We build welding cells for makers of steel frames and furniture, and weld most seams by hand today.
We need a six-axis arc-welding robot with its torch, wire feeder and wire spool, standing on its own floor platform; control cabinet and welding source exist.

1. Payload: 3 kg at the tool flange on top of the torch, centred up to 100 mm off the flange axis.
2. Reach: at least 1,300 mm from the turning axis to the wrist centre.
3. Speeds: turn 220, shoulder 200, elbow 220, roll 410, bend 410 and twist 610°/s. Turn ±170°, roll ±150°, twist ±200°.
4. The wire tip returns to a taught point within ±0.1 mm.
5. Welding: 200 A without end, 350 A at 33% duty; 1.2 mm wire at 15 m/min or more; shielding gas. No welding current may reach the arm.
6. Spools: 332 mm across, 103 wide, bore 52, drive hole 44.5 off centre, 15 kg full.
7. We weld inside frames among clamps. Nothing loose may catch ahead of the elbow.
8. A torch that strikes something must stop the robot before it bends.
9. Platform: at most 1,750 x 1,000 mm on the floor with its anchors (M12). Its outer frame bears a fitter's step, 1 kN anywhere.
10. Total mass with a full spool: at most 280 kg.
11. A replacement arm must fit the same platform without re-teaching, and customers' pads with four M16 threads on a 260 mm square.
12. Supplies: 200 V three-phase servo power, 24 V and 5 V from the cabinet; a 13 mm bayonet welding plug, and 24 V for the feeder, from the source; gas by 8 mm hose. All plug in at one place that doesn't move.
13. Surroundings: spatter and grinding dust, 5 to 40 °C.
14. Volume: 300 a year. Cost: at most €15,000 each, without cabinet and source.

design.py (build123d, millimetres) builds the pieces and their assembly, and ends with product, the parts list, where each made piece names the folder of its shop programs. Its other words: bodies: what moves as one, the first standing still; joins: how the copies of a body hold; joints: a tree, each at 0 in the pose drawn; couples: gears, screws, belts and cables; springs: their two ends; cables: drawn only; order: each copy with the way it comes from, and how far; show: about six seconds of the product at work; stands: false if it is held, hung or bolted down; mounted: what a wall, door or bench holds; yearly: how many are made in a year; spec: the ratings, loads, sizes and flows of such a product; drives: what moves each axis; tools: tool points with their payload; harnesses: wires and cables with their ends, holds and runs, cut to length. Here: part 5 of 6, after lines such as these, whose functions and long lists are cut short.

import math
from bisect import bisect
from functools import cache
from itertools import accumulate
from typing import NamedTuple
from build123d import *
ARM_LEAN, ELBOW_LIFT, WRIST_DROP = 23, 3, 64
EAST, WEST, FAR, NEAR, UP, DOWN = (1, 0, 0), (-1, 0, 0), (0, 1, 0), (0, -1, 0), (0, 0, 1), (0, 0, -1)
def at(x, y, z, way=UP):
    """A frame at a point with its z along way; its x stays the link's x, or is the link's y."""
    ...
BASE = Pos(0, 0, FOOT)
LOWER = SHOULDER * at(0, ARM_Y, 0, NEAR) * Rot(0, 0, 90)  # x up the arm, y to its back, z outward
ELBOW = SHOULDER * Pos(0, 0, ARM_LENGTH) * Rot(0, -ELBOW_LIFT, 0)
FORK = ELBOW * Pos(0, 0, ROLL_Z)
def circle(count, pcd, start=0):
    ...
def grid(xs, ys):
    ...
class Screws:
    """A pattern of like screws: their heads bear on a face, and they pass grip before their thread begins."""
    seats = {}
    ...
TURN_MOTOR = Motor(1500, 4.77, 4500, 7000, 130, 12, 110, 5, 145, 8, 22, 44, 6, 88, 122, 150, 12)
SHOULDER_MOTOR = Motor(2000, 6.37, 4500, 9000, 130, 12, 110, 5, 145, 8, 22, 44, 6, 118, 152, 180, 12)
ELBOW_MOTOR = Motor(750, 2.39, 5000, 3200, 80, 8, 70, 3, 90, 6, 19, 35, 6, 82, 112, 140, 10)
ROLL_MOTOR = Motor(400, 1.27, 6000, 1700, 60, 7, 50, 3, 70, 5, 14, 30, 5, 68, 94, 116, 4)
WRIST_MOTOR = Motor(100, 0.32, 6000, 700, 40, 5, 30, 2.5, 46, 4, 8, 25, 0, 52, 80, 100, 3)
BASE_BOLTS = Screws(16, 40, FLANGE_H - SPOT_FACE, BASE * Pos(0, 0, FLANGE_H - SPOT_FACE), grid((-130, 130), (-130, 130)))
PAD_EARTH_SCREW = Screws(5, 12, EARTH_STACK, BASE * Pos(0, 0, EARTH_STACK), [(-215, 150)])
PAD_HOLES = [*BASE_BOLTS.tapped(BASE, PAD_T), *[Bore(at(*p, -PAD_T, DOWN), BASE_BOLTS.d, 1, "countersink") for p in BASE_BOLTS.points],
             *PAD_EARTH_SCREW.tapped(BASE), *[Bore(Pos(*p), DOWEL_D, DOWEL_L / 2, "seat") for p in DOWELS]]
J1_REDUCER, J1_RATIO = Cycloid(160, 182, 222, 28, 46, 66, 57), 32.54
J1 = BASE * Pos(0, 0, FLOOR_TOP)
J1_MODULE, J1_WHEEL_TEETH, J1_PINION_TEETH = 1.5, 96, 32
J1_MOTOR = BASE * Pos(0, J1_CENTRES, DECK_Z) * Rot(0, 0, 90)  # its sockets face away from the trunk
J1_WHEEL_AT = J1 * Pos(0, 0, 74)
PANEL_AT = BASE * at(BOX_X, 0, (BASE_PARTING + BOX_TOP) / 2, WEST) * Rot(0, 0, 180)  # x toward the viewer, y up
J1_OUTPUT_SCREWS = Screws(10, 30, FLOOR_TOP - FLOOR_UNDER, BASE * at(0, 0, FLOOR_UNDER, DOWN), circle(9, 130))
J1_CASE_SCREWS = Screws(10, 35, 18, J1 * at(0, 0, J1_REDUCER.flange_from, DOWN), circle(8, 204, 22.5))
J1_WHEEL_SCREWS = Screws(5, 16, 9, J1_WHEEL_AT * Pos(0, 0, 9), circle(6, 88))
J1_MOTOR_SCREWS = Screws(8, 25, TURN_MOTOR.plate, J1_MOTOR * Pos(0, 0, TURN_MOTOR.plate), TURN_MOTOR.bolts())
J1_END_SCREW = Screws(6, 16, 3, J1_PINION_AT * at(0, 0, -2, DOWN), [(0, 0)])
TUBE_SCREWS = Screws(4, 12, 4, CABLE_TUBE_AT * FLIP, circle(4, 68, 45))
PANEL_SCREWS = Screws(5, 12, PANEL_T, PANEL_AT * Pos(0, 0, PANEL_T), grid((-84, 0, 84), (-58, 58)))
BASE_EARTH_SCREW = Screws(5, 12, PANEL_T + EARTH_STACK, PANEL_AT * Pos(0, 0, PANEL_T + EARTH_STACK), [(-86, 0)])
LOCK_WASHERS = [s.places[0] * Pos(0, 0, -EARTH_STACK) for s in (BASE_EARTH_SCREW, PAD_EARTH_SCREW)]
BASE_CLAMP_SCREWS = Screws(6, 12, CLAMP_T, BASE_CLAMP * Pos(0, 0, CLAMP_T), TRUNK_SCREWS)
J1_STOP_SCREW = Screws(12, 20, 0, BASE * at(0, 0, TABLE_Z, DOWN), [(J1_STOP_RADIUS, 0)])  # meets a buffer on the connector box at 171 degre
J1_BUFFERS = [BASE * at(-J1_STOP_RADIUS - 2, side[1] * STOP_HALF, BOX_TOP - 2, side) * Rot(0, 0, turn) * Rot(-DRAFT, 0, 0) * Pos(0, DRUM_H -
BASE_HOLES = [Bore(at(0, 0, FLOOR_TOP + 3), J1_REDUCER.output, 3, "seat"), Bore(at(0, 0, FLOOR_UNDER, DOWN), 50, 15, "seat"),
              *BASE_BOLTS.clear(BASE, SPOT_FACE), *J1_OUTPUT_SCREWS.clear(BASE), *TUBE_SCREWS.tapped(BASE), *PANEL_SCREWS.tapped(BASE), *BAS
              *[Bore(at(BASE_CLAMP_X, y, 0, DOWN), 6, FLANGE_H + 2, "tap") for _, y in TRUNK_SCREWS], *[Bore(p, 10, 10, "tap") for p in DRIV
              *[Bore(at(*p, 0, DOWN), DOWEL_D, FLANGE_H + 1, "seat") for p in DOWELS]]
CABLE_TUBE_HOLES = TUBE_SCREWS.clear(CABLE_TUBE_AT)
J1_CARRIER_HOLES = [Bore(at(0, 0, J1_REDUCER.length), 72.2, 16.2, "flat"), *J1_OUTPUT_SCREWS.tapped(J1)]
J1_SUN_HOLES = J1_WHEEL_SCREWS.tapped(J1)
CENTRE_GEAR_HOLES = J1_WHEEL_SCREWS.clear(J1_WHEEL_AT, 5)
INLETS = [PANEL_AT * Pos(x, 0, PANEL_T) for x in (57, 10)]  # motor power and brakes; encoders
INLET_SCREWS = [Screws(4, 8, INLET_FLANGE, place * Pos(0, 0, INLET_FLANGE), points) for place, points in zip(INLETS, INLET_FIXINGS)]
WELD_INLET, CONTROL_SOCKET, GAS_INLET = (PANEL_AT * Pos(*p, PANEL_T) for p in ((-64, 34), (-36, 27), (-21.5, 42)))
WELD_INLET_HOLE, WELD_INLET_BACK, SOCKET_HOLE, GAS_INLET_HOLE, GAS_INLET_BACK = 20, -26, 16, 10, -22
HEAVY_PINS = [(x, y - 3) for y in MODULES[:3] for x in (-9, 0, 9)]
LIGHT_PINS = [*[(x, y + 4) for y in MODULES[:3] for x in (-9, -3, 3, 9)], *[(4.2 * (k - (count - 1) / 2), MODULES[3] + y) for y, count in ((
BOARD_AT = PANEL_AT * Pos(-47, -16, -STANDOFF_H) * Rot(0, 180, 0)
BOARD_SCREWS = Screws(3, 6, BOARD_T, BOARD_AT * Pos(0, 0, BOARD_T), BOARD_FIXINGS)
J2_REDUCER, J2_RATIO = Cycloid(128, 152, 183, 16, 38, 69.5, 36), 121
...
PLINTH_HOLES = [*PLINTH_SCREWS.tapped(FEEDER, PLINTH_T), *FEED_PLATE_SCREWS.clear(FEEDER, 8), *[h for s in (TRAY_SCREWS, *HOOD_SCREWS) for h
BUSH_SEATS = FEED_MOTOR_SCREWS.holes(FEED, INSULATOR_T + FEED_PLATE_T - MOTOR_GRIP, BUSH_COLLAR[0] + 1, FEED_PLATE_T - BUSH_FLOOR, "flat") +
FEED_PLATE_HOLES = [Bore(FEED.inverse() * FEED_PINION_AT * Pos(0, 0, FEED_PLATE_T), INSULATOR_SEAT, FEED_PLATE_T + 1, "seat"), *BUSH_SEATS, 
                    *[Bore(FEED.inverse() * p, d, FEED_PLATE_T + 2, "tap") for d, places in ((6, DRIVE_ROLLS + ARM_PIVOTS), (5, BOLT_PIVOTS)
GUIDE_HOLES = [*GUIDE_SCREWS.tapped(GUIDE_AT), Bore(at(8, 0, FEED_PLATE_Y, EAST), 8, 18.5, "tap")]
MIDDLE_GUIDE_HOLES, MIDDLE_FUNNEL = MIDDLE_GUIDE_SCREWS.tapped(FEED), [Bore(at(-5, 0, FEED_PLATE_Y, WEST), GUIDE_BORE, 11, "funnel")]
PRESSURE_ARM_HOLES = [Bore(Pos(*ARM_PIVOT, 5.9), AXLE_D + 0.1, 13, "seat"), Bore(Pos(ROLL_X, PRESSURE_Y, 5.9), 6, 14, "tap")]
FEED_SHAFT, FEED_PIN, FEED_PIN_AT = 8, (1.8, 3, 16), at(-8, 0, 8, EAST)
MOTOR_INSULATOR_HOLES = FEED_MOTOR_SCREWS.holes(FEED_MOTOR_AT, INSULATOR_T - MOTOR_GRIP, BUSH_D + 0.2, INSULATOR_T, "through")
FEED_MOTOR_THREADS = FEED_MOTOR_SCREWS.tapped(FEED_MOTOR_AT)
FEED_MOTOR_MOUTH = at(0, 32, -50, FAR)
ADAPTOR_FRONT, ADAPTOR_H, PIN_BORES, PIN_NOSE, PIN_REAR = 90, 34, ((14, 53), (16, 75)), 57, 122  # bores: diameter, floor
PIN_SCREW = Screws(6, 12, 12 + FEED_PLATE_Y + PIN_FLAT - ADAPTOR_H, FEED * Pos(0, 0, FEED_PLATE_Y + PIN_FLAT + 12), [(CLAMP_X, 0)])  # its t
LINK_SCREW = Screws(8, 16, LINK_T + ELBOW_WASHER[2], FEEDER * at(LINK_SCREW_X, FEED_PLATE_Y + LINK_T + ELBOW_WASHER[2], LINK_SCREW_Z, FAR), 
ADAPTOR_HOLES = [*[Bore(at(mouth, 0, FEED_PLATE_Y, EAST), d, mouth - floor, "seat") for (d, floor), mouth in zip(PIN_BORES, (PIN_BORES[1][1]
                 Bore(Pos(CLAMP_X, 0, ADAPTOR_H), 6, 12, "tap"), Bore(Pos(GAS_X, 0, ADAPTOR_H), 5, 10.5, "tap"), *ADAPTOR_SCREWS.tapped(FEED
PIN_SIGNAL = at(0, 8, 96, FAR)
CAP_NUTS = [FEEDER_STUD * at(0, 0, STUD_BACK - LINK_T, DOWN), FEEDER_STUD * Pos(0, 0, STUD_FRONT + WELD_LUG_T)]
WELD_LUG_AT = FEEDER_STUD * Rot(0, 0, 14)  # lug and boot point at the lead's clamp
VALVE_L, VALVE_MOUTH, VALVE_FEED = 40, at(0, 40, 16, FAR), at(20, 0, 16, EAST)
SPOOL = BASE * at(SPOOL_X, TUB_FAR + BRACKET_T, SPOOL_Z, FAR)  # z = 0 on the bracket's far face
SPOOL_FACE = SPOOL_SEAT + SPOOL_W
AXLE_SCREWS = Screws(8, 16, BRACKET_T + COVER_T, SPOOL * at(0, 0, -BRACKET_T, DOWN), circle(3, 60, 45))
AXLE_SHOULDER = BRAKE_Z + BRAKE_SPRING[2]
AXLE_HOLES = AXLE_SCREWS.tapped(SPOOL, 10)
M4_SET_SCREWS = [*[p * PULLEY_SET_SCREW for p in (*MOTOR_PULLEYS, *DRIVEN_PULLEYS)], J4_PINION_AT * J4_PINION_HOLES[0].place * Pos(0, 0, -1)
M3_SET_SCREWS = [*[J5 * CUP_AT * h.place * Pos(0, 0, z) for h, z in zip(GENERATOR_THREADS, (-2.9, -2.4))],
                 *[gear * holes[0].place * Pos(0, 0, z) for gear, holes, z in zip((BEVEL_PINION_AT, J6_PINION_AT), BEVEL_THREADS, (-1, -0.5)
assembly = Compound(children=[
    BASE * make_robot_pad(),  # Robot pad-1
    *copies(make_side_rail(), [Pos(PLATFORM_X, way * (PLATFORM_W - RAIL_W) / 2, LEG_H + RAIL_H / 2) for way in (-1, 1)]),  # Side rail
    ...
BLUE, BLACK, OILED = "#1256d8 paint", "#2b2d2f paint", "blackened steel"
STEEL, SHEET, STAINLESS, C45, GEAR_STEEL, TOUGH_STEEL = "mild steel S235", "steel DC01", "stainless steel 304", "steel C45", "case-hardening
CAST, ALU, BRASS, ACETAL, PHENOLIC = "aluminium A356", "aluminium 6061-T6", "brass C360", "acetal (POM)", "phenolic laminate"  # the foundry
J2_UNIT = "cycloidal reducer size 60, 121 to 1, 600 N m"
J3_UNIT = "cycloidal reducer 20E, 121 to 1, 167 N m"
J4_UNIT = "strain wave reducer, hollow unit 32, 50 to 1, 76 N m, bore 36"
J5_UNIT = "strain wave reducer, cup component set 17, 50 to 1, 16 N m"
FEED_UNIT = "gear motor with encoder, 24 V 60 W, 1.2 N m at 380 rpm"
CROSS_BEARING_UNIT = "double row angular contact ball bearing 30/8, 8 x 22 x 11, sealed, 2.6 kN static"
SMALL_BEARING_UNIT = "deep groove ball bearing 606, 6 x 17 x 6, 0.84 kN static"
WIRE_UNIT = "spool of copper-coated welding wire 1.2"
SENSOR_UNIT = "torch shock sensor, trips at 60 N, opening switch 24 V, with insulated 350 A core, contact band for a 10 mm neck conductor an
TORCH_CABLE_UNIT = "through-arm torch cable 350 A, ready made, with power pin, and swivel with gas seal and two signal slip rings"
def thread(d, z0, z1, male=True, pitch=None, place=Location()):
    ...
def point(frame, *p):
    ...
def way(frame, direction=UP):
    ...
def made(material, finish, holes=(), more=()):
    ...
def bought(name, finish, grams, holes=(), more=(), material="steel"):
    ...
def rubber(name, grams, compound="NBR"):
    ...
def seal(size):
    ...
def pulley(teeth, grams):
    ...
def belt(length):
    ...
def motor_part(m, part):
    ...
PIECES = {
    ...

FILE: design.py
    "J2 motor brake": motor_part(SHOULDER_MOTOR, "brake"),
    "J2 motor encoder": motor_part(SHOULDER_MOTOR, "encoder"),
    "J2 input gear": bought(J2_UNIT, "bright steel", 280),
    "J2 seal": seal(J2_SEAL),
    "Lower arm": made(CAST, BLUE, ARM_HOLES),
    "Hub washer": bought("hardened washer 15 x 26 x 3, 300 HV", "black steel", 8),
    "Elbow washer": {"bought": "ISO7089 M8"},
    "J2 buffer": bought("polyurethane buffer ring 17.5 x 34 x 10, 90 Shore A", "black rubber", 8, material="TPU"),
    "Elbow housing": made(CAST, BLUE, ELBOW_HOLES),
    "Elbow dome": made(CAST, BLUE),
    "Tie bracket": made(STAINLESS, "stainless steel"),
    "Cable bush": made(ACETAL, "black plastic"),
    "Port plug": bought("hexagon screw plug M10", "zinc steel", 9, (), [thread(10, 0, -10)]),
    "J3 reducer case": bought(J3_UNIT, "grey steel", 1900),
    "J3 reducer carrier": bought(J3_UNIT, "bright steel", 2800, J3_OUTPUT_SCREWS.tapped(J3_OUTPUT)),
    "J3 input gear": bought(J3_UNIT, "bright steel", 180),
    "J3 seal": seal(J3_SEAL),
    "J3 motor stator": motor_part(ELBOW_MOTOR, "stator"),
    "J3 motor rotor": motor_part(ELBOW_MOTOR, "rotor"),
    "J3 motor brake": motor_part(ELBOW_MOTOR, "brake"),
    "J3 motor encoder": motor_part(ELBOW_MOTOR, "encoder"),
    "J4 motor stator": motor_part(ROLL_MOTOR, "stator"),
    "J4 motor rotor": motor_part(ROLL_MOTOR, "rotor"),
    "J4 motor brake": motor_part(ROLL_MOTOR, "brake"),
    "J4 motor encoder": motor_part(ROLL_MOTOR, "encoder"),
    "J4 pinion": made(GEAR_STEEL, "bright steel", J4_PINION_HOLES),
    "Roll gear": made(GEAR_STEEL, "bright steel"),
    "J4 reducer housing": bought(J4_UNIT, "grey steel", 3060),
    "J4 reducer output": bought(J4_UNIT, "bright steel", 900, J4_OUTPUT_HOLES),
    "J4 reducer input": bought(J4_UNIT, "bright steel", 400, J4_INPUT_HOLES),
    "Roll shaft": made(C45, OILED, ROLL_SHAFT_HOLES),
    "Guide sleeve": made(C45, OILED),
    "Sleeve liner": made(ACETAL, "white plastic"),
    "J4 seal": seal(J4_SEAL),
    "Fork": made(CAST, BLUE, FORK_HOLES),
    "Fork plug": rubber("push-in blanking plug for a 6.6 hole", 0.4),
    "Near cover": made(CAST, BLUE),
    "Far cover": made(CAST, BLUE),
    "Tie angle": made(STAINLESS, "stainless steel"),
    "Wrist motor stator": motor_part(WRIST_MOTOR, "stator"),
    "Wrist motor rotor": motor_part(WRIST_MOTOR, "rotor"),
    "Wrist motor brake": motor_part(WRIST_MOTOR, "brake"),
    "Wrist motor encoder": motor_part(WRIST_MOTOR, "encoder"),
    "Motor plate": made(STEEL, "zinc steel", MOTOR_PLATE_HOLES),
    "Motor pulley": pulley(MOTOR_TEETH, 8),
    "J5 pulley": pulley(J5_TEETH, 15),
    "J6 pulley": pulley(J6_TEETH, 108),
    "J5 belt": belt(J5_BELT),
    "J6 belt": belt(J6_BELT),
    "J5 sleeve": made(C45, OILED, J5_SLEEVE_HOLES),
    "Circular spline": bought(J5_UNIT, "grey steel", 75),
    "Flexspline": bought(J5_UNIT, "bright steel", 30),
    "Clamp ring": made(C45, OILED),
    "Wave generator": bought(J5_UNIT, "bright steel", 45, GENERATOR_THREADS),
    "J5 shaft": made(C45, OILED),
    "J5 cap": made(ALU, "aluminium"),
    "Cap bearing inner ring": {"bought": "BEARING 688"},
    "Cap bearing outer ring": {"bought": "BEARING 688"},
    "Pilot bearing inner ring": {"bought": "BEARING 685"},
    "Pilot bearing outer ring": {"bought": "BEARING 685"},
    "Crossed roller inner ring": bought("crossed roller bearing 60 x 90 x 13, one-piece rings, sealed", "bright steel", 105),
    "Crossed roller outer ring": bought("crossed roller bearing 60 x 90 x 13, one-piece rings, sealed", "bright steel", 195),
    "Wrist body": made(CAST, BLUE, WRIST_HOLES),
    "Wrist nose": made(ALU, BLUE),
    "Trunnion": made(C45, OILED),
    "Trunnion bearing inner ring": bought("thin section bearing 60 x 78 x 10, radial, sealed", "bright steel", 37),
    "Trunnion bearing outer ring": bought("thin section bearing 60 x 78 x 10, radial, sealed", "bright steel", 68),
    "Bearing retainer": made(STAINLESS, "stainless steel"),
    "Bearing shim": made(STAINLESS, "stainless steel"),
    "Cross shaft": made(C45, OILED),
    "Cross bearing inner ring": bought(CROSS_BEARING_UNIT, "bright steel", 6),
    "Cross bearing outer ring": bought(CROSS_BEARING_UNIT, "bright steel", 14),
    "Small bearing inner ring": bought(SMALL_BEARING_UNIT, "bright steel", 1.5),
    "Small bearing outer ring": bought(SMALL_BEARING_UNIT, "bright steel", 4.5),
    "Bevel pinion": bought("bevel pinion m 0.8, 15 teeth, D-bore 5, teeth hardened and lapped with its wheel", "black steel", 8, BEVEL_THREADS[0]),
    "Bevel wheel": bought("bevel wheel m 0.8, 30 teeth, D-bore 6, teeth hardened and lapped with its pinion", "black steel", 19, BEVEL_THREADS[1]),
    "Pinion shim": bought("shim ring DIN 988 5 x 10 x 0.5", "bright steel", 0.2),
    "Wheel shim": bought("ground spacer ring 6 x 9 x 3", "bright steel", 0.8),
    "J6 pinion": made(TOUGH_STEEL, "bright steel"),
    "Pinion spacer": made(C45, OILED),
    "Hollow shaft": made(TOUGH_STEEL, "bright steel", HOLLOW_SHAFT_HOLES),
    "J6 seal": seal(J6_SEAL),
    "J6 rear seal": rubber("slim rotary shaft seal 45 x 52 x 4, type G, NBR", 4),
    "Tool flange": made(C45, OILED, TOOL_FLANGE_HOLES),
    "Tool dowel": {"bought": "ISO2338 4x8"},
    "Torch mount": made(PHENOLIC, "black plastic", MOUNT_HOLES),
    "Lead shell": made(ACETAL, "black plastic"),
    "Torch strut": made("aluminium 7075-T6", BLACK, STRUT_HOLES),
    "Strut dowel": {"bought": "ISO2338 3x8"},
    "Sensor dowel": {"bought": "ISO2338 4x8"},
    "Diamond pin": bought("diamond locating pin, hardened and ground, shank 4 m6 x 4, head 3.97 x 4", "bright steel", 0.7),
    "Strut washer": {"bought": "ISO7089 M4"},
    "Shock sensor": bought(SENSOR_UNIT, "black steel", 330, SENSOR_HOLES, [thread(30, 247, SENSOR_FRONT, pitch=1.5)]),
    "Sensor insulator": bought(SENSOR_UNIT, "black plastic", 12, material=PHENOLIC),
    "Sensor core": bought(SENSOR_UNIT, "copper", 65, CORE_HOLES, material="copper"),
    "Sensor contact band": bought(SENSOR_UNIT, "nickel", 3, material="phosphor bronze"),
    "Power socket": made(BRASS, "brass", SOCKET_THREAD, [thread(12, SENSOR_REAR + 9.5, SENSOR_REAR + 21)]),
    "Socket ring": {"bought": "ORING 10x1.5"},
    "Swivel housing": bought(TORCH_CABLE_UNIT, "black plastic", 125, (), [thread(12, SOCKET_REAR + 9.5, SOCKET_REAR + 21)], material="brass"),
    "Swivel stem": bought(TORCH_CABLE_UNIT, "brass", 80, material="brass"),
    "Socket sleeve": made(ACETAL, "black plastic"),
    "Sleeve clip": bought("screw clip for 28 mm, 12 wide", "zinc steel", 13),
    "Torch body": made(BRASS, "brass"),
    "Neck ring": {"bought": "ORING 10x1.5"},
    "Union nut": made(BRASS, "brass", (), [thread(30, 247, 265, False, 1.5)]),
    "Torch sleeve": made(PHENOLIC, "black plastic"),
    "Neck collar": made(BRASS, "brass", COLLAR_HOLES),
    "Torch neck": made("brass C260", "brass", (), [thread(NECK_D, -3, OUTER_TUBE[3], True, 1, J6.inverse() * NECK_END)]),
    "Neck sleeving": {**bought("silicone-coated glass-fibre sleeving 10 x 1, 4 kV, 250 C", "white cloth", 9, material="glass cloth"), "flexible": True},
    "Neck conductor": made("copper", "copper", (), [thread(10, 16, CONDUCTOR[3], True, 1, J6.inverse() * NECK_END)]),
    "Nozzle seat": made(BRASS, "brass", (), [thread(NECK_D, -3, 5, False, 1)]),
    "Tip holder": made(BRASS, "brass", (), [thread(10, 18, 27.5, False, 1), thread(6, 46, 37, False)]),
    "Nozzle insulator": bought("ceramic nozzle insulator for a 350 A torch, alumina", "white ceramic", 2.8, material="alumina ceramic"),
    "Nozzle": made("copper", "copper", (), [thread(NECK_D, 5, 17, False, 1)]),
    "Contact tip": bought("contact tip M6 for 1.2 wire", "copper", 13, (), [thread(6, 46, 38)], material="copper"),
    "Feeder bracket": made(STEEL, BLACK),
    "Feeder plinth": made(PHENOLIC, "black plastic", PLINTH_HOLES),
    "Feeder tray": made(SHEET, BLACK),
    "Feeder hood": made(SHEET, BLACK),
    "Hood lug": made(STEEL, BLACK),
    "Feed plate": made(ALU, "aluminium", FEED_PLATE_HOLES),
    "Feed motor": bought(FEED_UNIT, "black paint", 900, FEED_MOTOR_THREADS),
    "Feed motor shaft": bought(FEED_UNIT, "bright steel", 16),
    "Motor insulator": made(PHENOLIC, "brown plastic"),
    "Insulating bush": bought("insulating shoulder bush for M4, 6 x 5.8, collar 11 x 1.5", "black plastic", 0.3, material="PPS-GF40"),
    "Feed pinion": made(PHENOLIC, "brown plastic"),
    "Pinion pin": bought("spring pin ISO 8752 3 x 16, spring steel", "black steel", 0.6),
    "Drive roll": made("tool steel O1", "bright steel"),
    "Pressure roll": made("tool steel O1", "bright steel"),
    "Pressure arm": made(ALU, "aluminium", PRESSURE_ARM_HOLES),
    "Wire guide": made(BRASS, "brass", GUIDE_HOLES),
    "Guide nozzle": made(BRASS, "brass", (), [thread(8, -2, -7)]),
    "Middle guide": made(BRASS, "brass", MIDDLE_GUIDE_HOLES),
    "Roll bearing inner ring": {"bought": "BEARING 608"},
    "Roll bearing outer ring": {"bought": "BEARING 608"},
    "Roll spacer": bought("spacer ring 8 x 11 x 2.4", "bright steel", 0.8),
    "Roll axle": bought("shoulder screw 8 x 25, M6, ISO 7379, 12.9", "black steel", 17, (), [thread(6, -2.6, -11)]),
    "Arm axle": bought("shoulder screw 8 x 12, M6, ISO 7379, 12.9", "black steel", 12, (), [thread(6, -2.6, -11)]),
    "Pressure spring": made("spring steel", "bright steel"),
    "Spring washer": bought("small washer 6.4 x 11 x 1.6, ISO 7092", "zinc steel", 0.8),
    "Tension bolt": bought("swing eye bolt DIN 444 B, M6 x 50", "zinc steel", 16, (), [thread(6, BOLT_L - 18, BOLT_L, place=at(0, 0, 0, FAR))]),
    "Tension knob": {"bought": "DIN466 M6"},
    "Bolt axle": bought("shoulder screw 6 x 10, M5, ISO 7379, 12.9", "black steel", 6, (), [thread(5, -2.6, -9.5)]),
    "Bolt spacer": bought("spacer ring 6 x 10 x 2.5", "bright steel", 1),
    "Torch adaptor": made(BRASS, "brass", ADAPTOR_HOLES),
    "Gas fitting": bought("swivelling push-in elbow M5 for a 6 mm hose, with sealing ring", "nickel", 7, (), [thread(5, 0, -4)], material="brass"),
    "Power pin": bought("power pin 14 x 16 of the ready-made torch cable, 350 A, with signal socket", "brass", 75, (), [thread(8, PIN_NOSE + 0.8, PIN_NOSE + 9, False, 1)], material="brass"),
    "Pin nose ring": {"bought": "ORING 11x1.5"},
    "Pin collar ring": {"bought": "ORING 13x1.5"},
    "Liner nipple": bought("coated steel spiral liner 2 x 4 for 1.2 wire, with screw nipple M8 x 1", "brass", 6, (), [thread(8, PIN_NOSE + 0.8, PIN_NOSE + 7, pitch=1)], material="brass"),
    "Liner ring": {"bought": "ORING 8x1"},
    "Link washer": {"bought": "ISO7089 M8"},
    "Weld stud": bought("insulated feed-through terminal M8, 250 A", "black plastic", 35, (), [thread(STUD_HOLE, 0, STUD_BACK, pitch=1), thread(8, STUD_FRONT, STUD_FRONT + 12), thread(8, STUD_BACK, STUD_BACK - 12)], material="brass"),
    "Stud nut": bought("insulating panel nut M14 x 1", "black plastic", 1, (), [thread(STUD_HOLE, 0, 5, False, 1)], material="PA6-GF30"),
    "Weld link": made("copper", "copper"),
    "Cap nut": bought("insulated terminal cap nut M8", "black plastic", 7, (), [thread(8, 0, 11, False)], material="brass"),
    "Terminal boot": rubber("insulating terminal boot for a 70 mm2 ring lug", 14, "EPDM"),
    "Gas valve": bought("gas solenoid valve 24 V 5 W, bulkhead type, push-in inlet and non-return barb inlet", "brass", 150, (), [thread(12, 0, -14, pitch=1)], material="brass"),
    "Valve nut": bought("panel nut M12 x 1", "brass", 4, (), [thread(12, 0, 5, False, 1)], material="brass"),
    "Feeder grommet": rubber("grommet 25 x 21, 1.5 mm panel", 2),
    "Entry cap": rubber("closed cable entry grommet 25, 34 x 20, 1.5 mm panel", 14),
    "Torch relief": rubber("bend relief grommet 25 x 16, 42 long, 1.5 mm panel", 8),
    "Clamp nut": {"bought": "ISO4032 M4"},
    "Conduit coupling": bought("cable gland M16 x 1.5, long thread, with flexible bend relief, grips 5 to 10", "black plastic", 32, (), [thread(16, 0, -15, pitch=1.5)], material="PA6"),
    "Coupling nut": {"bought": "ISO4035 M16x1.5"},
    "Spool bracket": made(STEEL, BLACK),
    "Spool guard": made(SHEET, "#161618 paint"),
    "Spool axle": made(C45, OILED, AXLE_HOLES, [thread(12, AXLE_SHOULDER + 3, 104)]),
    "Friction washer": made("cork", "cork"),
    "Spool hub": made(ACETAL, "black plastic", (), [thread(48, SPOOL_FACE - 1, SPOOL_FACE + 15, pitch=2)]),
    "Thrust washer": bought("washer 21 x 37 x 3", "zinc steel", 17),
    "Brake spring": made("spring steel", "bright steel"),
    "Thrust collar": made(C45, OILED),
    "Drive pin": made(STAINLESS, "stainless steel"),
    "Brake nut": bought("prevailing torque nut M12, ISO 7042", "zinc steel", 15, (), [thread(12, 0, 10.8, False)]),
    "Spool": bought(WIRE_UNIT, "white plastic", 900, material="PS"),
    "Wire coil": bought(WIRE_UNIT, "copper", 14000),
    "Hub nut": made(ACETAL, "black plastic", (), [thread(48, SPOOL_FACE, SPOOL_FACE + 14, False, 2)]),
    "Set screw M4": {"bought": "ISO4026 M4x5"},
    "Set screw M3": {"bought": "ISO4026 M3x3"},

    **{name: {"bought": name.replace("Screw", "ISO4762")} for name in Screws.seats},
}
for name, entry in PIECES.items():
    if "bought" not in entry:
        entry["folder"] = name.lower().replace(" ", "_")


def named(*items):
    """Copies from piece names (copy 1), copy names, screw patterns and lists of these."""
    out = []
    for item in items:
        if isinstance(item, str):
            out.append(item if "-" in item or "@" in item else f"{item}-1")
        else:
            out += item.names if isinstance(item, Screws) else named(*item)
    return out


def each(piece, *numbers):
    return [f"{piece}-{k}" for k in numbers]


def motor_case(kind, k=1):
    return [f"{kind} motor {part}-{k}" for part in ("stator", "brake", "encoder")]


def whole_motor(kind, k=1):
    return [*motor_case(kind, k), f"{kind} motor rotor-{k}"]


def rings(bearing, k=1):
    return [f"{bearing} inner ring-{k}", f"{bearing} outer ring-{k}"]


FOUR, SIX = range(1, 5), range(1, 7)
WHOLE_SENSOR = ["Shock sensor", "Sensor insulator", "Sensor core", "Sensor contact band"]
BODIES = {
    "base": named("Base"),
    "turning body": named("Turning body", "J1 reducer case", "Centre bearing outer ring", "J1 seal", motor_case("J1"), motor_case("J2"), "J2 reducer case", "J2 seal", "Cable cover", "Cover grommet", "Blind grommet",
                          "Trunk clamp-2", "Arm clamp-3", "Spool bracket", "Spool guard", "Spool axle", "Friction washer", "Brake spring", "Thrust collar", "Brake nut", "Conduit coupling-2", "Coupling nut-2",
                          J1_CASE_SCREWS, J1_MOTOR_SCREWS, J1_STOP_SCREW, J1_GREASE_PLUGS, J2_CASE_SCREWS, J2_MOTOR_SCREWS, J2_GREASE_PLUGS, CABLE_COVER_SCREWS, TUB_CLAMP_SCREWS, GALLERY_CLAMP_SCREWS, SPOOL_FOOT_SCREWS, AXLE_SCREWS),
    "centre gear": named("Centre gear", "J1 reducer sun", "Centre bearing inner ring", J1_WHEEL_SCREWS),
    "J1 rotor": named("J1 motor rotor", "J1 pinion", "End washer", J1_END_SCREW),
    "lower arm": named("Lower arm", "J2 reducer carrier", "J3 reducer carrier", each("Arm clamp", 1, 2), each("Lead clamp", 1, 2), each("Hub washer", *SIX), each("Elbow washer", *SIX), "J2 buffer",
                       J2_OUTPUT_SCREWS, J3_OUTPUT_SCREWS, ARM_GREASE_PLUGS, ARM_CLAMP_SCREWS, LEAD_CLAMP_SCREWS, J2_STOP_SCREW),
    "J2 rotor": named("J2 motor rotor", "J2 input gear", J2_END_SCREW),
    "elbow": named("Elbow housing", "Elbow dome", each("Tie bracket", 1, 2), each("Cable bush", 1, 2), each("Port plug", 1, 2), "J3 reducer case", "J3 seal", motor_case("J3"), motor_case("J4"), "J4 reducer housing", "J4 seal",
                   J3_CASE_SCREWS, J3_MOTOR_SCREWS, J3_GREASE_PLUGS, BLANKING_SCREWS, J4_CASE_SCREWS, J4_MOTOR_SCREWS, J4_GREASE_PLUGS, DOME_SCREWS, TIE_BRACKET_SCREW, BARREL_TIE_SCREW, BUSH_SCREWS, BRACKET_SCREWS,
                   "Feeder bracket", "Feeder plinth", "Feeder tray", "Feeder hood", each("Hood lug", 1, 2), "Feed plate", "Feed motor", "Torch adaptor", "Gas valve", "Valve nut", "Weld stud", "Stud nut", "Weld link", each("Cap nut", 1, 2), "Terminal boot", "Lead clamp-3", "Conduit coupling", "Coupling nut", each("Arm axle", 1, 2, 3, 4),
                   [each(piece, 1, 2) for piece in ("Pressure arm", "Guide nozzle", "Roll axle", "Pressure spring", "Spring washer", "Tension bolt", "Tension knob", "Bolt axle", "Bolt spacer", "Clamp nut")],
                   "Motor insulator", each("Insulating bush", 1, 2, 3), "Gas fitting", "Power pin", "Pin nose ring", "Pin collar ring", "Liner nipple", "Liner ring", "Link washer",
                   "Wire guide", "Middle guide", "Feeder grommet", "Entry cap", "Torch relief", each("Roll bearing inner ring", *SIX), each("Roll spacer", *range(1, 9)),
                   PLINTH_SCREWS, FEED_PLATE_SCREWS, TRAY_SCREWS, HOOD_SCREWS, FEED_MOTOR_SCREWS, GUIDE_SCREWS, ADAPTOR_SCREWS, PIN_SCREW, LINK_SCREW, MIDDLE_GUIDE_SCREWS, FEEDER_CLAMP_SCREWS),
    "J3 rotor": named("J3 motor rotor", "J3 input gear", J3_END_SCREW),
    "upper arm": named("Fork", each("Fork plug", *SIX), "J4 reducer output", "Roll shaft", "Guide sleeve", "Sleeve liner", "Near cover", "Far cover", "Tie angle", motor_case("Wrist"), motor_case("Wrist", 2), each("Motor plate", 1, 2), "J5 belt", "J6 belt",
                       "J5 sleeve", "Circular spline", "J5 cap", "Cap bearing outer ring", "Crossed roller inner ring", "Trunnion bearing outer ring", "Bearing shim", "Bearing retainer",
                       J4_OUTPUT_SCREWS, FORK_SCREWS, WRIST_MOTOR_SCREWS, PLATE_SCREWS, SPLINE_SCREWS, J5_CAP_SCREWS, RETAINER_SCREWS, NEAR_COVER_SCREWS, FAR_COVER_SCREWS, TIE_ANGLE_SCREW),
    "roll gear": named("Roll gear", "J4 reducer input", J4_WHEEL_SCREWS),
    "J4 rotor": named("J4 motor rotor", "J4 pinion", "Set screw M4-5"),
    "wrist": named("Wrist body", "Wrist nose", "Trunnion", "Flexspline", "Clamp ring", "Pilot bearing outer ring", each("Crossed roller outer ring", 1, 2), "Trunnion bearing inner ring", each("Small bearing outer ring", 1, 2),
                   "Cross bearing outer ring", "Pinion spacer", "Set screw M4-6", "J6 seal", "J6 rear seal", CUP_SCREWS, TRUNNION_SCREWS, NOSE_SCREWS, J6_GREASE_PLUGS),
    "J5 shaft": named("J5 shaft", "Wave generator", "J5 pulley", "Cap bearing inner ring", "Pilot bearing inner ring", "Set screw M4-3", each("Set screw M3", 1, 2)),
    "J5 rotor": named("Wrist motor rotor", "Motor pulley", "Set screw M4-1"),
    "flange": named("Tool flange", "Hollow shaft", "Crossed roller inner ring-2", "Tool dowel", "Torch mount", "Lead shell", "Torch strut", WHOLE_SENSOR, "Power socket", "Swivel housing", "Socket sleeve", "Sleeve clip", "Torch body", "Neck ring", "Union nut", "Torch sleeve", "Neck collar", "Torch neck",
                    "Neck sleeving", "Neck conductor", "Nozzle seat", "Tip holder", "Nozzle insulator", "Nozzle", "Contact tip", FLANGE_SCREWS, MOUNT_SCREWS, SHELL_SCREWS, STRUT_FOOT_SCREWS, STRUT_HEAD_SCREWS, NECK_SCREWS,
                    "Sensor dowel", "Diamond pin", [each(piece, 1, 2) for piece in ("Socket ring", "Strut dowel", "Strut washer")]),
    "swivel": named("Swivel stem"),
    "J6 pinion": named("J6 pinion", "Bevel wheel", each("Small bearing inner ring", 1, 2), "Wheel shim", "Set screw M3-4"),
    "cross shaft": named("Cross shaft", "Bevel pinion", "J6 pulley", "Cross bearing inner ring", "Set screw M4-4", "Pinion shim", "Set screw M3-3"),
    "J6 rotor": named("Wrist motor rotor-2", "Motor pulley-2", "Set screw M4-2"),
    "feed rotor": named("Feed motor shaft", "Feed pinion", "Pinion pin"),
    **{f"drive roll {k}": [f"Drive roll-{k}", *each("Roll bearing outer ring", 2 * k - 1, 2 * k)] for k in (1, 2)},
    **{f"pressure roll {k}": [f"Pressure roll-{k}", f"Roll bearing outer ring-{k + 4}"] for k in (1, 2)},
    "spool": named("Spool hub", "Thrust washer", "Spool", "Wire coil", "Hub nut", "Drive pin"),
}


def hinge(name, on, moves, frame, direction=UP, travel=None, pose=0):
    return {"name": name, "type": "hinge", "on": on, "moves": moves, "at": point(frame, 0, 0, 0), "axis": way(frame, direction), **({"range": [v - pose for v in travel]} if travel else {})}


def spins(body, on, frame, direction=UP):
    return hinge(body, on, body, frame, direction)


J6_TRAVEL = (-200, 200)
# Near the ends of J2 and J3 the controller's interference zones keep arm and torch off the platform and the robot's own body
JOINTS = [
    hinge("J1", "base", "turning body", J1 * Pos(0, 0, 35), UP, (-170, 170)),
    hinge("J2", "turning body", "lower arm", J2 * Pos(0, 0, 35), UP, (-90, 155), -ARM_LEAN),
    hinge("J3", "lower arm", "elbow", J3 * Pos(0, 0, 30), DOWN, (-85, 150), ELBOW_LIFT),
    hinge("J4", "elbow", "upper arm", J4 * Pos(0, 0, 12), UP, (-150, 150)),
    hinge("J5", "upper arm", "wrist", J5, DOWN, (-135, 90), -WRIST_DROP),
    hinge("J6", "wrist", "flange", J6 * Pos(0, 0, 70), UP, J6_TRAVEL),
    spins("centre gear", "turning body", J1_WHEEL_AT), spins("J1 rotor", "turning body", J1_MOTOR), spins("J2 rotor", "turning body", J2_MOTOR), spins("J3 rotor", "elbow", J3_MOTOR),
    spins("roll gear", "elbow", J4), spins("J4 rotor", "elbow", J4_MOTOR, DOWN), spins("J5 shaft", "upper arm", J5 * Pos(0, 0, CAP_Y)), spins("J5 rotor", "upper arm", J5_MOTOR, DOWN),
    spins("J6 pinion", "wrist", SMALL_BEARINGS[1]), spins("cross shaft", "wrist", CROSS * Pos(0, 0, CROSS_LIP_Z - 4)), spins("J6 rotor", "upper arm", J6_MOTOR, DOWN),
    hinge("wire feed", "elbow", "feed rotor", FEED_MOTOR_AT),
    hinge("swivel", "flange", "swivel", J6 * Pos(0, 0, 125), UP, J6_TRAVEL),
    *[spins(f"{roll} {k + 1}", "elbow", place) for roll, places in (("drive roll", DRIVE_ROLLS), ("pressure roll", PRESSURE_ROLLS)) for k, place in enumerate(places)],
    {**spins("spool", "turning body", SPOOL * Pos(0, 0, 40)), "holds_by": named("Friction washer", "Spool hub")},
]


def couple(follows, drive, ratio, *between, **more):
    return {"follows": follows, "drive": drive, **({"ratio": ratio} if ratio else {}), "between": named(*between), **more}


J1_GEARS, J4_GEARS, J6_GEARS, BEVELS = J1_WHEEL_TEETH / J1_PINION_TEETH, J4_WHEEL_TEETH / J4_PINION_TEETH, J6_WHEEL_TEETH / J6_PINION_TEETH, BEVEL_WHEEL_TEETH / BEVEL_PINION_TEETH
COUPLES = [
    couple("centre gear", "J1", -J1_RATIO, "J1 reducer sun", "J1 reducer carrier", unit=True),
    couple("J1 rotor", "centre gear", -J1_GEARS, "J1 pinion", "Centre gear"),
    couple("J2 rotor", "J2", J2_RATIO, "J2 input gear", "J2 reducer carrier", unit=True),
    couple("J3 rotor", "J3", J3_RATIO, "J3 input gear", "J3 reducer carrier", unit=True),
    couple("roll gear", "J4", -J4_RATIO, "J4 reducer input", "J4 reducer output", unit=True),
    couple("J4 rotor", "roll gear", -J4_GEARS, "J4 pinion", "Roll gear"),
    couple("J5 shaft", "J5", J5_RATIO, "Wave generator", "Flexspline", unit=True),
    couple("J5 rotor", "J5 shaft", None, "Motor pulley", "J5 pulley", belt="J5 belt-1"),
    couple("J6 pinion", "J6", -J6_GEARS, "J6 pinion", "Hollow shaft"),
    couple("cross shaft", "J6 pinion", -BEVELS, "Bevel pinion", "Bevel wheel"),
    couple("J6 rotor", "cross shaft", None, "Motor pulley-2", "J6 pulley", belt="J6 belt-1"),
    couple("swivel", "J6", -1, "Swivel stem", "Swivel housing", cable=True),  # the torch cable keeps the stem from turning with the torch
    *[couple(f"drive roll {k}", "wire feed", -FEED_PINION_TEETH / ROLL_TEETH, f"Drive roll-{k}", "Feed pinion") for k in (1, 2)],
    *[couple(f"pressure roll {k}", f"drive roll {k}", -1, f"Pressure roll-{k}", f"Drive roll-{k}", friction=True) for k in (1, 2)],
]
EFFICIENCY, OVERLOAD = 0.75, 3


def servo(joint, kind, k, m, ratio, limits, speed, **more):
    """What the motor gives through the gearing, or the gearing's own torque and the controller's speed where these are less."""
    rated = m.torque * ratio * EFFICIENCY
    return {"joint": joint, "by": [f"{kind} motor stator-{k}", f"{kind} motor rotor-{k}"], "rated": round(min(rated, limits[0]), 1), "peak": round(min(OVERLOAD * rated, limits[1]), 1), "speed": min(speed, round(6 * m.top_rpm / ratio)), "brake": True, **more}


DRIVES = [
    servo("J1", "J1", 1, TURN_MOTOR, J1_RATIO * J1_GEARS, (490, 1225), 220),
    servo("J2", "J2", 1, SHOULDER_MOTOR, J2_RATIO, (600, 1500), 200),
    servo("J3", "J3", 1, ELBOW_MOTOR, J3_RATIO, (167, 412), 220),
    servo("J4", "J4", 1, ROLL_MOTOR, J4_RATIO * J4_GEARS, (76, 216), 410),
    servo("J5", "Wrist", 1, WRIST_MOTOR, J5_RATIO * J5_TEETH / MOTOR_TEETH, (16, 34), 410),
    servo("J6", "Wrist", 2, WRIST_MOTOR, J6_GEARS * BEVELS * J6_TEETH / MOTOR_TEETH, (6, 12), 610, **{"with": "J5"}),
    {"joint": "wire feed", "by": named("Feed motor", "Feed motor shaft"), "rated": 1.2, "peak": 3, "speed": 2280},
]


def first(*items):
    return {"put": named(*items)}


def put(items, frame, direction=UP, travel=60):
    return {"put": named(items), "from": way(frame, direction), "travel": travel}


def led(items, *moves):
    return {"put": named(items), "path": list(moves)}


def screw_in(*patterns):
    return [put(s, s.face, UP, s.length + 10) for s in patterns]


def group(name, *steps):
    return {"group": name, "steps": list(steps)}


def lock(size, k, travel=8):
    return put(f"Set screw M{size}-{k}", {3: M3_SET_SCREWS, 4: M4_SET_SCREWS}[size][k - 1], UP, travel)


def wrist_drive(k, axis):
    plate = MOTOR_PLATES[k - 1]
    return [group(f"{axis} motor", first(whole_motor("Wrist", k)), put(f"Motor plate-{k}", plate), *screw_in(WRIST_MOTOR_SCREWS[k - 1])), put(f"@{axis} motor", plate, UP, 130), *screw_in(PLATE_SCREWS[k - 1]),
            put([f"Motor pulley-{k}", f"{axis} pulley"], plate), lock(4, k), lock(4, k + 2), {"put": named(f"{axis} belt"), "in_place": "wound"}]


def feed_roll(name, roll, axle, bearings, k):
    """A roll on its axle; bearings: their numbers and the sides that they come from."""
    return group(name, first(roll), *[put(rings("Roll bearing", n), FEED, side) for n, side in bearings], put(f"Roll spacer-{2 * k}", FEED), put(axle, FEED), put(f"Roll spacer-{2 * k - 1}", FEED, DOWN))


# Screws are class 12.9; they and the set screws go in with thread locker. Flanges and plugs of the grease rooms, and the covers, go on with liquid gasket
ORDER = [
    first(each("Sole plate", *FOUR)), put(each("Leg", *FOUR), BASE), put(each("Side rail", 1, 2), BASE), put(each("Rail cap", 1, 2), BASE, WEST), put(each("Rail cap", 3, 4), BASE, EAST),
    put([each("End rail", 1, 2), each("Bearer", 1, 2)], BASE, UP, 100), put("Robot pad", BASE), put("Deck", BASE), put(["Base dowel", "Base diamond pin"], BASE),
    group("J1 reducer", first("J1 reducer case", "J1 reducer carrier", "J1 reducer sun"), put("Centre gear", BASE), *screw_in(J1_WHEEL_SCREWS), put(rings("Centre bearing"), BASE)),
    group("base", first("Base"), *[put(f"J1 buffer-{k}", place, UP, 10) for k, place in enumerate(J1_BUFFERS, 1)]),

    group("J1", first("Turning body"), put("J1 seal", BASE, DOWN, 80), put("@J1 reducer", BASE, DOWN, 80), *screw_in(J1_CASE_SCREWS, J1_STOP_SCREW), put("@base", BASE, DOWN, 110), *screw_in(J1_OUTPUT_SCREWS),
          put("Cable tube", BASE, DOWN, 200), *screw_in(TUBE_SCREWS, J1_GREASE_PLUGS)),
    put("@J1", BASE), *[led(BASE_BOLTS.names[k::2], (0, 0, 50), (0, side, 0)) for k, side in enumerate((-120, 120))],
    group("J1 motor", first(whole_motor("J1")), put("J1 pinion", BASE, DOWN), put("End washer", BASE, DOWN), *screw_in(J1_END_SCREW)), put("@J1 motor", BASE, UP, 420), *screw_in(J1_MOTOR_SCREWS),
    put(["J2 reducer case", "J2 reducer carrier"], BASE, NEAR, 100), *screw_in(J2_CASE_SCREWS), put("J2 seal", BASE, FAR),
    group("J2 motor", first(whole_motor("J2")), put("J2 input gear", BASE, NEAR), *screw_in(J2_END_SCREW)), put("@J2 motor", BASE, FAR, 120), *screw_in(J2_MOTOR_SCREWS, J2_GREASE_PLUGS),
    group("lower arm", first("Lower arm"), *screw_in(J2_STOP_SCREW, ARM_GREASE_PLUGS), put("J2 buffer", LOWER, DOWN)), put("@lower arm", LOWER), put(each("Hub washer", *SIX), LOWER), *screw_in(J2_OUTPUT_SCREWS),
    group("J3 motor", first(whole_motor("J3")), put("J3 input gear", ELBOW, NEAR), *screw_in(J3_END_SCREW)),
    group("J4 motor", first(whole_motor("J4")), put("J4 pinion", J4), lock(4, 5)),
    group("J4 reducer", first("J4 reducer housing", "J4 reducer output", "J4 reducer input"), put("Roll gear", J4, DOWN), *screw_in(J4_WHEEL_SCREWS), put("Roll shaft", J4), *screw_in(J4_OUTPUT_SCREWS)),
    group("elbow", first("Elbow housing"), put(["J3 reducer case", "J3 reducer carrier"], ELBOW, NEAR, 90), *screw_in(J3_CASE_SCREWS, BLANKING_SCREWS), put("J3 seal", ELBOW, FAR), put("@J3 motor", ELBOW, FAR, 110),
          *screw_in(J3_MOTOR_SCREWS, J3_GREASE_PLUGS), put("J4 seal", J4, UP, 110), put("@J4 reducer", J4, UP, 110), *screw_in(J4_CASE_SCREWS), put("@J4 motor", J4, DOWN, 150), *screw_in(J4_MOTOR_SCREWS, J4_GREASE_PLUGS),
          *[put(f"Cable bush-{k}", p) for k, p in enumerate(BUSHES, 1)], *screw_in(*BUSH_SCREWS), put(each("Port plug", 1, 2), ELBOW, NEAR), put("Tie bracket", DOME_AT), *screw_in(TIE_BRACKET_SCREW),
          led("Tie bracket-2", way(ELBOW, (0, -10, 0)), way(ELBOW, (20, 0, 0)), way(ELBOW, (0, -120, 0))), put(BARREL_TIE_SCREW, DOME_AT, UP, 110)),
    put("@elbow", ELBOW, FAR), put(each("Elbow washer", *SIX), LOWER), *screw_in(J3_OUTPUT_SCREWS),
    put("Guide sleeve", J4, UP, 120), put("Sleeve liner", J4, UP, 120), put("Fork", J4), *screw_in(FORK_SCREWS), put(each("Fork plug", 1, 2, 3), FORK, NEAR), put(each("Fork plug", 4, 5, 6), FORK, FAR), put("Tie angle", J4, UP, 440), *screw_in(TIE_ANGLE_SCREW),
    group("J6 pinion", first("J6 pinion"), put(rings("Small bearing", 2), J6, DOWN), put("Pinion spacer", J6, DOWN), put(rings("Small bearing", 1), J6, DOWN), put("Wheel shim", J6, DOWN)),
    group("nose", first("Wrist nose"), put("J6 seal", J6), put(rings("Crossed roller", 2), J6, DOWN), put("Hollow shaft", J6, DOWN), put("Tool flange", J6), *screw_in(FLANGE_SCREWS), put("Tool dowel", J6)),
    group("wrist", first("Wrist body"), put("Bevel wheel", CROSS), put("@J6 pinion", J6, UP, 70), lock(3, 4, 20), lock(4, 6), put("J6 rear seal", J6), *screw_in(*J6_GREASE_PLUGS),
          put(rings("Crossed roller"), J5), put(rings("Pilot bearing"), J5)),
    put("@wrist", FORK, EAST, 150),
    group("trunnion", first("Trunnion"), put(rings("Cross bearing"), CROSS, DOWN), put("Cross shaft", CROSS), put("Pinion shim", CROSS, DOWN), put("Bevel pinion", CROSS, DOWN), lock(3, 3, 40), put(rings("Trunnion bearing"), CROSS)),
    put("J5 sleeve", J5), put("@trunnion", CROSS), *screw_in(TRUNNION_SCREWS), put("Bearing shim", CROSS), put("Bearing retainer", CROSS), *screw_in(RETAINER_SCREWS),
    # The bevels' play is read on the open J6 pinion; both shafts draw out again for other shims, and only then does the nose go on
    put("@nose", J6), *screw_in(NOSE_SCREWS),
    put("Flexspline", J5), put("Clamp ring", J5), *screw_in(CUP_SCREWS), put("Circular spline", J5), *screw_in(SPLINE_SCREWS),
    group("J5 input", first("J5 shaft"), put("Wave generator", J5, DOWN), lock(3, 1), lock(3, 2), put(rings("Cap bearing"), J5)), put("@J5 input", J5), put("J5 cap", J5), *screw_in(J5_CAP_SCREWS),
    *wrist_drive(1, "J5"), *wrist_drive(2, "J6"),
    group("neck", first("Neck conductor"), {"put": named("Neck sleeving"), "along": "Neck conductor-1"}, {"put": named("Torch neck"), "along": "Neck sleeving-1"},
          *[put(piece, NECK_END, UP, 90) for piece in ("Nozzle seat", "Nozzle insulator", "Tip holder", "Contact tip", "Nozzle")]),
    group("socket", first("Power socket"), put("Socket ring", J6)),
    group("swivel", first("Swivel housing", "Swivel stem"), put("Socket ring-2", J6)),
    group("strut", first("Torch strut"), put(["Sensor dowel", "Diamond pin"], J6, FAR), put(each("Strut dowel", 1, 2), J6, DOWN)),
    group("sensor", first(WHOLE_SENSOR), put("Neck ring", J6), put("@socket", J6, DOWN), put("Socket sleeve", J6, DOWN, 90), put("Sleeve clip", J6, DOWN, 90), put("@swivel", J6, DOWN, 90),
          put("@strut", J6, NEAR), *screw_in(STRUT_HEAD_SCREWS)),
    group("torch", first("Torch mount"), put("@sensor", J6, UP, 120), put(each("Strut washer", 1, 2), J6, DOWN), *screw_in(STRUT_FOOT_SCREWS), put("Torch body", J6),
          put("Union nut", J6, UP, 110), put("Torch sleeve", J6, UP, 80), put("Neck collar", J6), put("@neck", J6, UP, 130), *screw_in(NECK_SCREWS)),
    *[feed_roll(f"drive roll {k}", f"Drive roll-{k}", f"Roll axle-{k}", [(2 * k - 1, DOWN), (2 * k, UP)], k) for k in (1, 2)],
    *[feed_roll(f"pressure roll {k}", f"Pressure roll-{k}", f"Arm axle-{k + 2}", [(k + 4, UP)], k + 2) for k in (1, 2)],
    group("guide", first("Wire guide"), put("Guide nozzle-1", GUIDE_NOZZLES[0])),
    group("adaptor", first("Torch adaptor"), put("Guide nozzle-2", GUIDE_NOZZLES[1]), put("Gas fitting", FEED)),
    group("power pin", first("Power pin"), *[put(piece, WIRE_LINE, DOWN) for piece in ("Pin collar ring", "Pin nose ring", "Liner ring", "Liner nipple")]),
    group("feed motor", first("Feed motor", "Feed motor shaft"), put("Feed pinion", FEED), put("Pinion pin", FEED_PINION_AT * FEED_PIN_AT, UP, 40), put("Motor insulator", FEED)),
    group("feed unit", first("Feed plate"), put("@feed motor", FEED, DOWN), put(each("Insulating bush", 1, 2, 3), FEED), *screw_in(FEED_MOTOR_SCREWS), *[put(f"@drive roll {k}", FEED) for k in (1, 2)],
          put("@guide", FEED), put("@adaptor", FEED), put("Middle guide", FEED), *screw_in(GUIDE_SCREWS, ADAPTOR_SCREWS, MIDDLE_GUIDE_SCREWS),
          put(each("Pressure arm", 1, 2), FEED), put(each("Arm axle", 1, 2), FEED), *[put(f"@pressure roll {k}", FEED) for k in (1, 2)],
          put(each("Bolt spacer", 1, 2), FEED), put("Tension bolt-1", FEED, WEST, 30), put("Tension bolt-2", FEED, EAST, 30), put(each("Bolt axle", 1, 2), FEED),
          *[put(each(piece, 1, 2), FEEDER) for piece in ("Spring washer", "Pressure spring", "Tension knob")]),
    group("feeder", first("Feeder plinth"), put("Feeder tray", FEEDER), *screw_in(TRAY_SCREWS), put(["Feeder grommet", "Torch relief"], FEEDER, EAST), put(["Conduit coupling", "Entry cap"], INLET_AT), put("Coupling nut", INLET_AT, DOWN, 20),
          put("Gas valve", VALVE_AT, UP, 40), put("Valve nut", VALVE_AT, DOWN), put("Weld stud", FEEDER_STUD), put("Stud nut", FEEDER_STUD, DOWN, 30), put("@feed unit", FEEDER, UP, 170), *screw_in(FEED_PLATE_SCREWS),
          put("Weld link", FEEDER, UP, 130), put("Link washer", LINK_SCREW.face, UP, 20), *screw_in(LINK_SCREW), put("Cap nut-1", CAP_NUTS[0], UP, 15)),
    put("Feeder bracket", ELBOW, WEST), *screw_in(BRACKET_SCREWS), put("@feeder", FEEDER), put(PLINTH_SCREWS, FEEDER, DOWN, 45), put("@torch", J6), put(MOUNT_SCREWS, J6, UP, 40),
    # The torch cable goes pin first through wrist and J4, with its liner in it
    put("@power pin", WIRE_LINE, UP, 950), *screw_in(PIN_SCREW),
    *[led(item, (0, 0, 40), (-220, 0, 0), (0, 0, 100)) for item in ("Trunk clamp-1", BASE_CLAMP_SCREWS)], *[led(f"Driver plug-{k}", (0, 0, 10), (0, side, 0)) for k, side in ((1, -160), (2, 160))],
    put("Trunk clamp-2", TUB_CLAMP), put("Arm clamp-3", GALLERY_CLAMP), put([each("Arm clamp", 1, 2), each("Lead clamp", 1, 2)], LOWER, UP, 80), put(["Lead clamp-3", "Cap nut-2"], FEEDER_CLAMP, UP, 30), put("Terminal boot", FEEDER_STUD, UP, 30),
    put(TUB_CLAMP_SCREWS, TUB_CLAMP, UP, 90), *screw_in(GALLERY_CLAMP_SCREWS, *ARM_CLAMP_SCREWS, *LEAD_CLAMP_SCREWS, FEEDER_CLAMP_SCREWS), put(each("Clamp nut", 1, 2), FEEDER_CLAMP, DOWN, 15),
    group("panel", first("Connector panel"), put(["Power inlet", "Inlet"], PANEL_AT), *screw_in(*INLET_SCREWS), put(["Weld inlet", "Control socket", "Gas inlet"], PANEL_AT), put(["Inlet nut", "Socket nut", "Gas nut"], PANEL_AT, DOWN),
          put(each("Standoff", *FOUR), BOARD_AT), put("Encoder board", BOARD_AT), *screw_in(BOARD_SCREWS)),
    led("@panel", (-90, 0, 0), (0, 0, 100)), led("Lock washer-1", (-90, 0, 0), (0, 0, 100)), led([PANEL_SCREWS, BASE_EARTH_SCREW], (-90, 0, 0), (0, 0, 100)), put("Lock washer-2", BASE), put(PAD_EARTH_SCREW, BASE),
    group("cable cover", first("Cable cover"), put("Cover grommet", BASE), put("Blind grommet", CABLE_COVER_AT)), put("@cable cover", CABLE_COVER_AT), *screw_in(CABLE_COVER_SCREWS),
    group("hood", first("Feeder hood"), put(each("Hood lug", 1, 2), FEEDER)),
    put("Lead shell", J6, FAR), *screw_in(SHELL_SCREWS),
    put("Elbow dome", DOME_AT), put("Near cover", NEAR_COVER_AT), put("Far cover", FAR_COVER_AT), put("@hood", FEEDER, UP, 180), *screw_in(DOME_SCREWS, NEAR_COVER_SCREWS, FAR_COVER_SCREWS, *HOOD_SCREWS),
    group("spool holder", first("Spool bracket"), put("Spool guard", SPOOL), put("Spool axle", SPOOL), *screw_in(AXLE_SCREWS), put("Conduit coupling-2", BASE), put("Coupling nut-2", BASE, DOWN, 20),
          *[put(piece, SPOOL, UP, 130) for piece in ("Friction washer", "Spool hub", "Thrust washer", "Brake spring", "Thrust collar", "Brake nut")]),
    put("@spool holder", BASE), *screw_in(SPOOL_FOOT_SCREWS), put("Drive pin", SPOOL), put(["Spool", "Wire coil"], SPOOL, UP, 130), put("Hub nut", SPOOL),
]

# The platform is MAG welded with 3 mm fillets; the deck is stitched
JOINS = [
    *[[f"Sole plate-{k}", f"Leg-{k}", "weld"] for k in FOUR], *[[f"{piece}-{k}", f"Side rail-{2 - k % 2}", "weld"] for piece in ("Leg", "Rail cap") for k in FOUR],
    *[[f"{piece}-{k}", f"Side rail-{n}", "weld"] for piece in ("End rail", "Bearer") for k, n in grid((1, 2), (1, 2))],
    *[["Robot pad-1", f"Bearer-{k}", "weld"] for k in (1, 2)], ["Deck-1", "Robot pad-1", "weld"], *[["Deck-1", f"{piece}-{k}", "weld"] for piece in ("Side rail", "End rail") for k in (1, 2)],
    *[[f"Hood lug-{k}", "Feeder hood-1", "weld"] for k in (1, 2)],
    # Dowels (m6), spring pins and seals are sold oversize and drawn at their nominal size
    *[[*named(a, b), "press"] for a, b in [("Base dowel", "Robot pad"), ("Base diamond pin", "Robot pad"), ("Tool dowel", "Tool flange"), ("J1 seal", "Turning body"), ("J2 seal", "Turning body"), ("J3 seal", "Elbow housing"),
                                           ("J4 seal", "Elbow housing"), ("J6 seal", "Wrist nose"), ("J6 rear seal", "Wrist body"), ("Centre bearing inner ring", "Centre gear"), ("Cross bearing outer ring", "Trunnion"),
                                           ("Socket sleeve", "Power socket"), ("Terminal boot", "Weld stud"), ("Pinion pin", "Feed motor shaft"), ("Drive pin", "Spool hub")]],
    *[[pin, "Torch strut-1", "press"] for pin in named("Sensor dowel", "Diamond pin", each("Strut dowel", 1, 2))],
    *[[plug, "Fork-1", "press"] for plug in each("Fork plug", *SIX)],
    *[[f"Roll bearing outer ring-{k}", roll, "press"] for k, roll in enumerate([*each("Drive roll", 1, 1, 2, 2), *each("Pressure roll", 1, 2)], 1)],
    *[[*named(a, b), "glue"] for a, b in [("J1 buffer-1", "Base"), ("J1 buffer-2", "Base"), ("J2 buffer", "Lower arm")]],
    *[[*named(a, b), "clamp"] for a, b in [("Neck collar", "Torch body"), ("Neck collar", "Torch neck"), ("Sleeve clip", "Socket sleeve")]],
]

# ---------------------------------------------------------------- Wiring; its way inside the castings, sizes and pins
AXIS_NUMBERS = range(1, 7)
MOTOR_WIRES = {1: ("AWG14", 7.1), 2: ("AWG14", 9.5), 3: ("1.5 mm2", 4.4), 4: ("AWG20", 2.8), 5: ("AWG22", 0.9), 6: ("AWG22", 0.9)}  # size and rated amps
ENCODER_INPUT = ["+5V", "GND", *[f"D{axis}{line}" for axis in AXIS_NUMBERS for line in "PN"], "+5V", "GND", "FG", "FG"]  # FG: the screens, earthed by the board's standoffs
WELD_AMPS = 200  # without end; 350 A at 33% duty
# All that crosses J1 and J4 is thin and lies loose in its cover, so that it bears 830 degrees of twist a metre: fine-stranded PTFE cores, ropes of 6 mm2, and pairs that are screened one by one.
# The gas hose is unbraided PU, which that twist shears by 4%
WELD_ROPES, PAIR_D = 11, 2.4


def encoder_nets(axis):
    return ["+5V", "GND", f"D{axis}P", f"D{axis}N", "VBAT", "GND", "FG"]


def end(on, by, frame, **more):
    return {"on": named(on)[0], "by": by, "at": point(frame, 0, 0, 0), "out": way(frame), "row": way(frame, EAST), **more}


def contacts(on, frame, spots, **more):
    """Crimp contacts that snap into the back of a panel connector."""
    return end(on, "spring", frame, pins={str(k): point(frame, *p) for k, p in enumerate(spots, 1)}, **more)


def lug(on, size, frame, leaves, **more):
    return {"on": named(on)[0], "by": f"ring M{size}", "at": point(frame, 0, 0, 0), "out": leaves, "row": way(frame), **more}


def saddle_hold(copy, frame, d):
    return {"by": copy, "at": point(frame, 0, 0, d / 2), "along": way(frame, EAST)}


def spot(frame, p, along, **more):
    return {"at": point(frame, *p), "along": way(frame, along), **more}


def via(frame, *points):
    return [point(frame, *p) for p in points]


def sleeved(*run, cover="black sleeve"):
    return {"via": list(run), "cover": cover}


def motor_ends(axis, kind, k, m, frame, plugs, exits=(), **more):
    """exits: the ways in which the cables leave, if the plugs are angled."""
    return {f"{name}{axis}": end(f"{kind} motor {part}-{k}", plug, frame * mouth, keyed="axis number on a marker sleeve; its length reaches no other motor", fitted_in_place=True, **angled, **more)
            for name, part, plug, mouth, angled in zip("me", ("brake", "encoder"), plugs, m.mouths(), [{"exit": e} for e in exits] or [{}, {}])}


def motor_cores(axis):
    size, amps = MOTOR_WIRES[axis]
    return [(f"U{axis}", size, "red", amps), (f"V{axis}", size, "white", amps), (f"W{axis}", size, "black", amps), (f"PE{axis}", size, "green-yellow", 0),
            (f"BRAKE{axis}+", "AWG22", "orange", 0.5), (f"BRAKE{axis}-", "AWG22", "blue", 0.5)]


# The power inlet's contacts in turn: the first nine are those of 40 A
POWER_NETS = [core[0] for axes, cores in (((1, 2, 3), slice(3)), ((4, 5, 6), slice(3)), (AXIS_NUMBERS, slice(3, 4)), (AXIS_NUMBERS, slice(4, 6))) for axis in axes for core in motor_cores(axis)[cores]]


def motor_wires(axis):
    return [[net, f"power.{POWER_NETS.index(net) + 1}", f"m{axis}.{pin}", f"{gauge} PTFE flex 600 V {colour}", load] for pin, (net, gauge, colour, load) in enumerate(motor_cores(axis), 1)]


def weld_ropes(start, finishes, rope):
    """The welding lead is split into ropes, which bear the twist."""
    return [["WELD", start, finish, f"{rope} black", WELD_AMPS / len(finishes)] for finish in finishes]


def screened_pair(start, finish, nets, start_pins, finish_pins):
    """A twisted pair, and its screen's drain wire in a green sleeve."""
    return {"kind": "2x0.14 screened twisted pair robot cable, PTFE", "d": PAIR_D, "from": start, "to": finish,
            "cores": [[net, str(a), str(b), colour, 0.05] for net, a, b, colour in zip(nets, start_pins, finish_pins, ("blue", "white", "green"))]}


def board_pin(axis, pin):
    return "axes123" if axis < 4 else "axes456", 7 * ((axis - 1) % 3) + pin


def encoder_pair(axis):
    pins = (3, 4, 7)
    return screened_pair(board_pin(axis, 1)[0], f"e{axis}", [encoder_nets(axis)[pin - 1] for pin in pins], [board_pin(axis, pin)[1] for pin in pins], pins)


def encoder_supply(axis):
    """5 V and the cell, each twisted with its return."""
    return [[encoder_nets(axis)[pin - 1], "{}.{}".format(*board_pin(axis, pin)), f"e{axis}.{pin}", f"AWG26 PTFE flex {colour}", 0.1] for pin, colour in ((1, "red"), (2, "black"), (5, "orange"), (6, "grey"))]


FEEDER_WIRES = [("FEED+", "feed.1", "AWG20", "red", 3), ("FEED-", "feed.2", "AWG20", "black", 3), ("GAS+", "valve.1", "AWG24", "brown", 0.2), ("GAS-", "valve.2", "AWG24", "blue", 0.2)]
# Each encoder track of the feed motor is twisted with a supply line; the screens are earthed at the welding source only
FEEDER_PAIRS = [screened_pair("control", "feed", ("TACHOA", "TACHO0V", "SCREEN"), (5, 6, 7), (3, 4, 5)), screened_pair("control", "feed", ("TACHOB", "TACHO5V", "SCREEN"), (8, 9, 10), (6, 7, 8)),
                screened_pair("control", "shock", ("SHOCK1", "SHOCK2", "SCREEN"), (11, 12, 13), (1, 2, 3))]
SHOCK_CORES = [(1, "yellow"), (2, "violet")]
ROUND_PLUGS, SMALL_PLUGS = ("M17 6", "M12 8"), ("push-pull 6", "M8 8")  # all sealed to IP67
INLET_BACKS = [place * at(0, 0, -12, DOWN) for place in INLETS]
TAIL_L = 245  # the panel is wired while it lies in front of its window; the slack is stowed in loops
PANEL_TAILS = [("power", [(-240, -62, 112), (-195, -55, 100), (-235, -20, 48)]), ("control", [(-235, 20, 126), (-190, 0, 112), (-235, -4, 66)]), ("weld in", [(-225, 66, 116), (-190, 60, 84), (-235, 24, 44)]),
               ("axes123", [(-255, 40, 90), (-230, -25, 95), (-255, -10, 45)]), ("axes456", [(-255, 70, 60), (-265, 20, 32), (-260, -45, 32)]), ("gas in", [(-235, -5, 126), (-185, -25, 108), (-228, -14, 66)])]

ARM_HARNESS = {
    "name": "Arm", "after": "@feeder",
    "ends": {"power": contacts("Power inlet", INLET_BACKS[0], [(x, -y) for x, y in HEAVY_PINS + LIGHT_PINS][:len(POWER_NETS)]), "control": contacts("Control socket", CONTROL_SOCKET * at(0, 0, -14, DOWN), circle(10, 10) + circle(3, 4)),
             "weld in": end("Weld inlet", "screw", WELD_INLET * at(0, 0, WELD_INLET_BACK, DOWN), amps=400, mm2=70),
             "gas in": end("Gas inlet", "fitting", GAS_INLET * at(0, 0, GAS_INLET_BACK, DOWN)), "gas out": end("Gas valve", "fitting", VALVE_AT * VALVE_FEED),
             **{name: {"board": "Encoder board-1", "ref": ref, "keyed": "axis numbers on marker sleeves"} for name, ref in (("axes123", "J2"), ("axes456", "J3"))},
             **motor_ends(1, "J1", 1, TURN_MOTOR, J1_MOTOR, ROUND_PLUGS, [WEST] * 2, row=UP), **motor_ends(2, "J2", 1, SHOULDER_MOTOR, J2_MOTOR, ROUND_PLUGS, [DOWN] * 2, row=FAR),
             **motor_ends(3, "J3", 1, ELBOW_MOTOR, J3_MOTOR, ("M12 power 6", "M12 8"), [NEAR] * 2), **motor_ends(4, "J4", 1, ROLL_MOTOR, J4_MOTOR, SMALL_PLUGS),
             **motor_ends(5, "Wrist", 1, WRIST_MOTOR, J5_MOTOR, SMALL_PLUGS, [way(FORK, WEST), way(FORK, (-0.8, 0.6, 0))], row=FAR), **motor_ends(6, "Wrist", 2, WRIST_MOTOR, J6_MOTOR, SMALL_PLUGS, [way(FORK, WEST)] * 2, row=FAR),
             "weld out": lug("Weld stud", 8, FEEDER_STUD * Pos(0, 0, STUD_FRONT), way(WELD_LUG_AT, WEST), amps=250, mm2=70), "feed": end("Feed motor", "Micro-Fit 2x4", FEED_MOTOR_AT * FEED_MOTOR_MOUTH),
             "valve": end("Gas valve", "Micro-Fit 2", VALVE_AT * VALVE_MOUTH), "shock": end("Power pin", "JST PH 3", WIRE_LINE * PIN_SIGNAL, after="@power pin")},
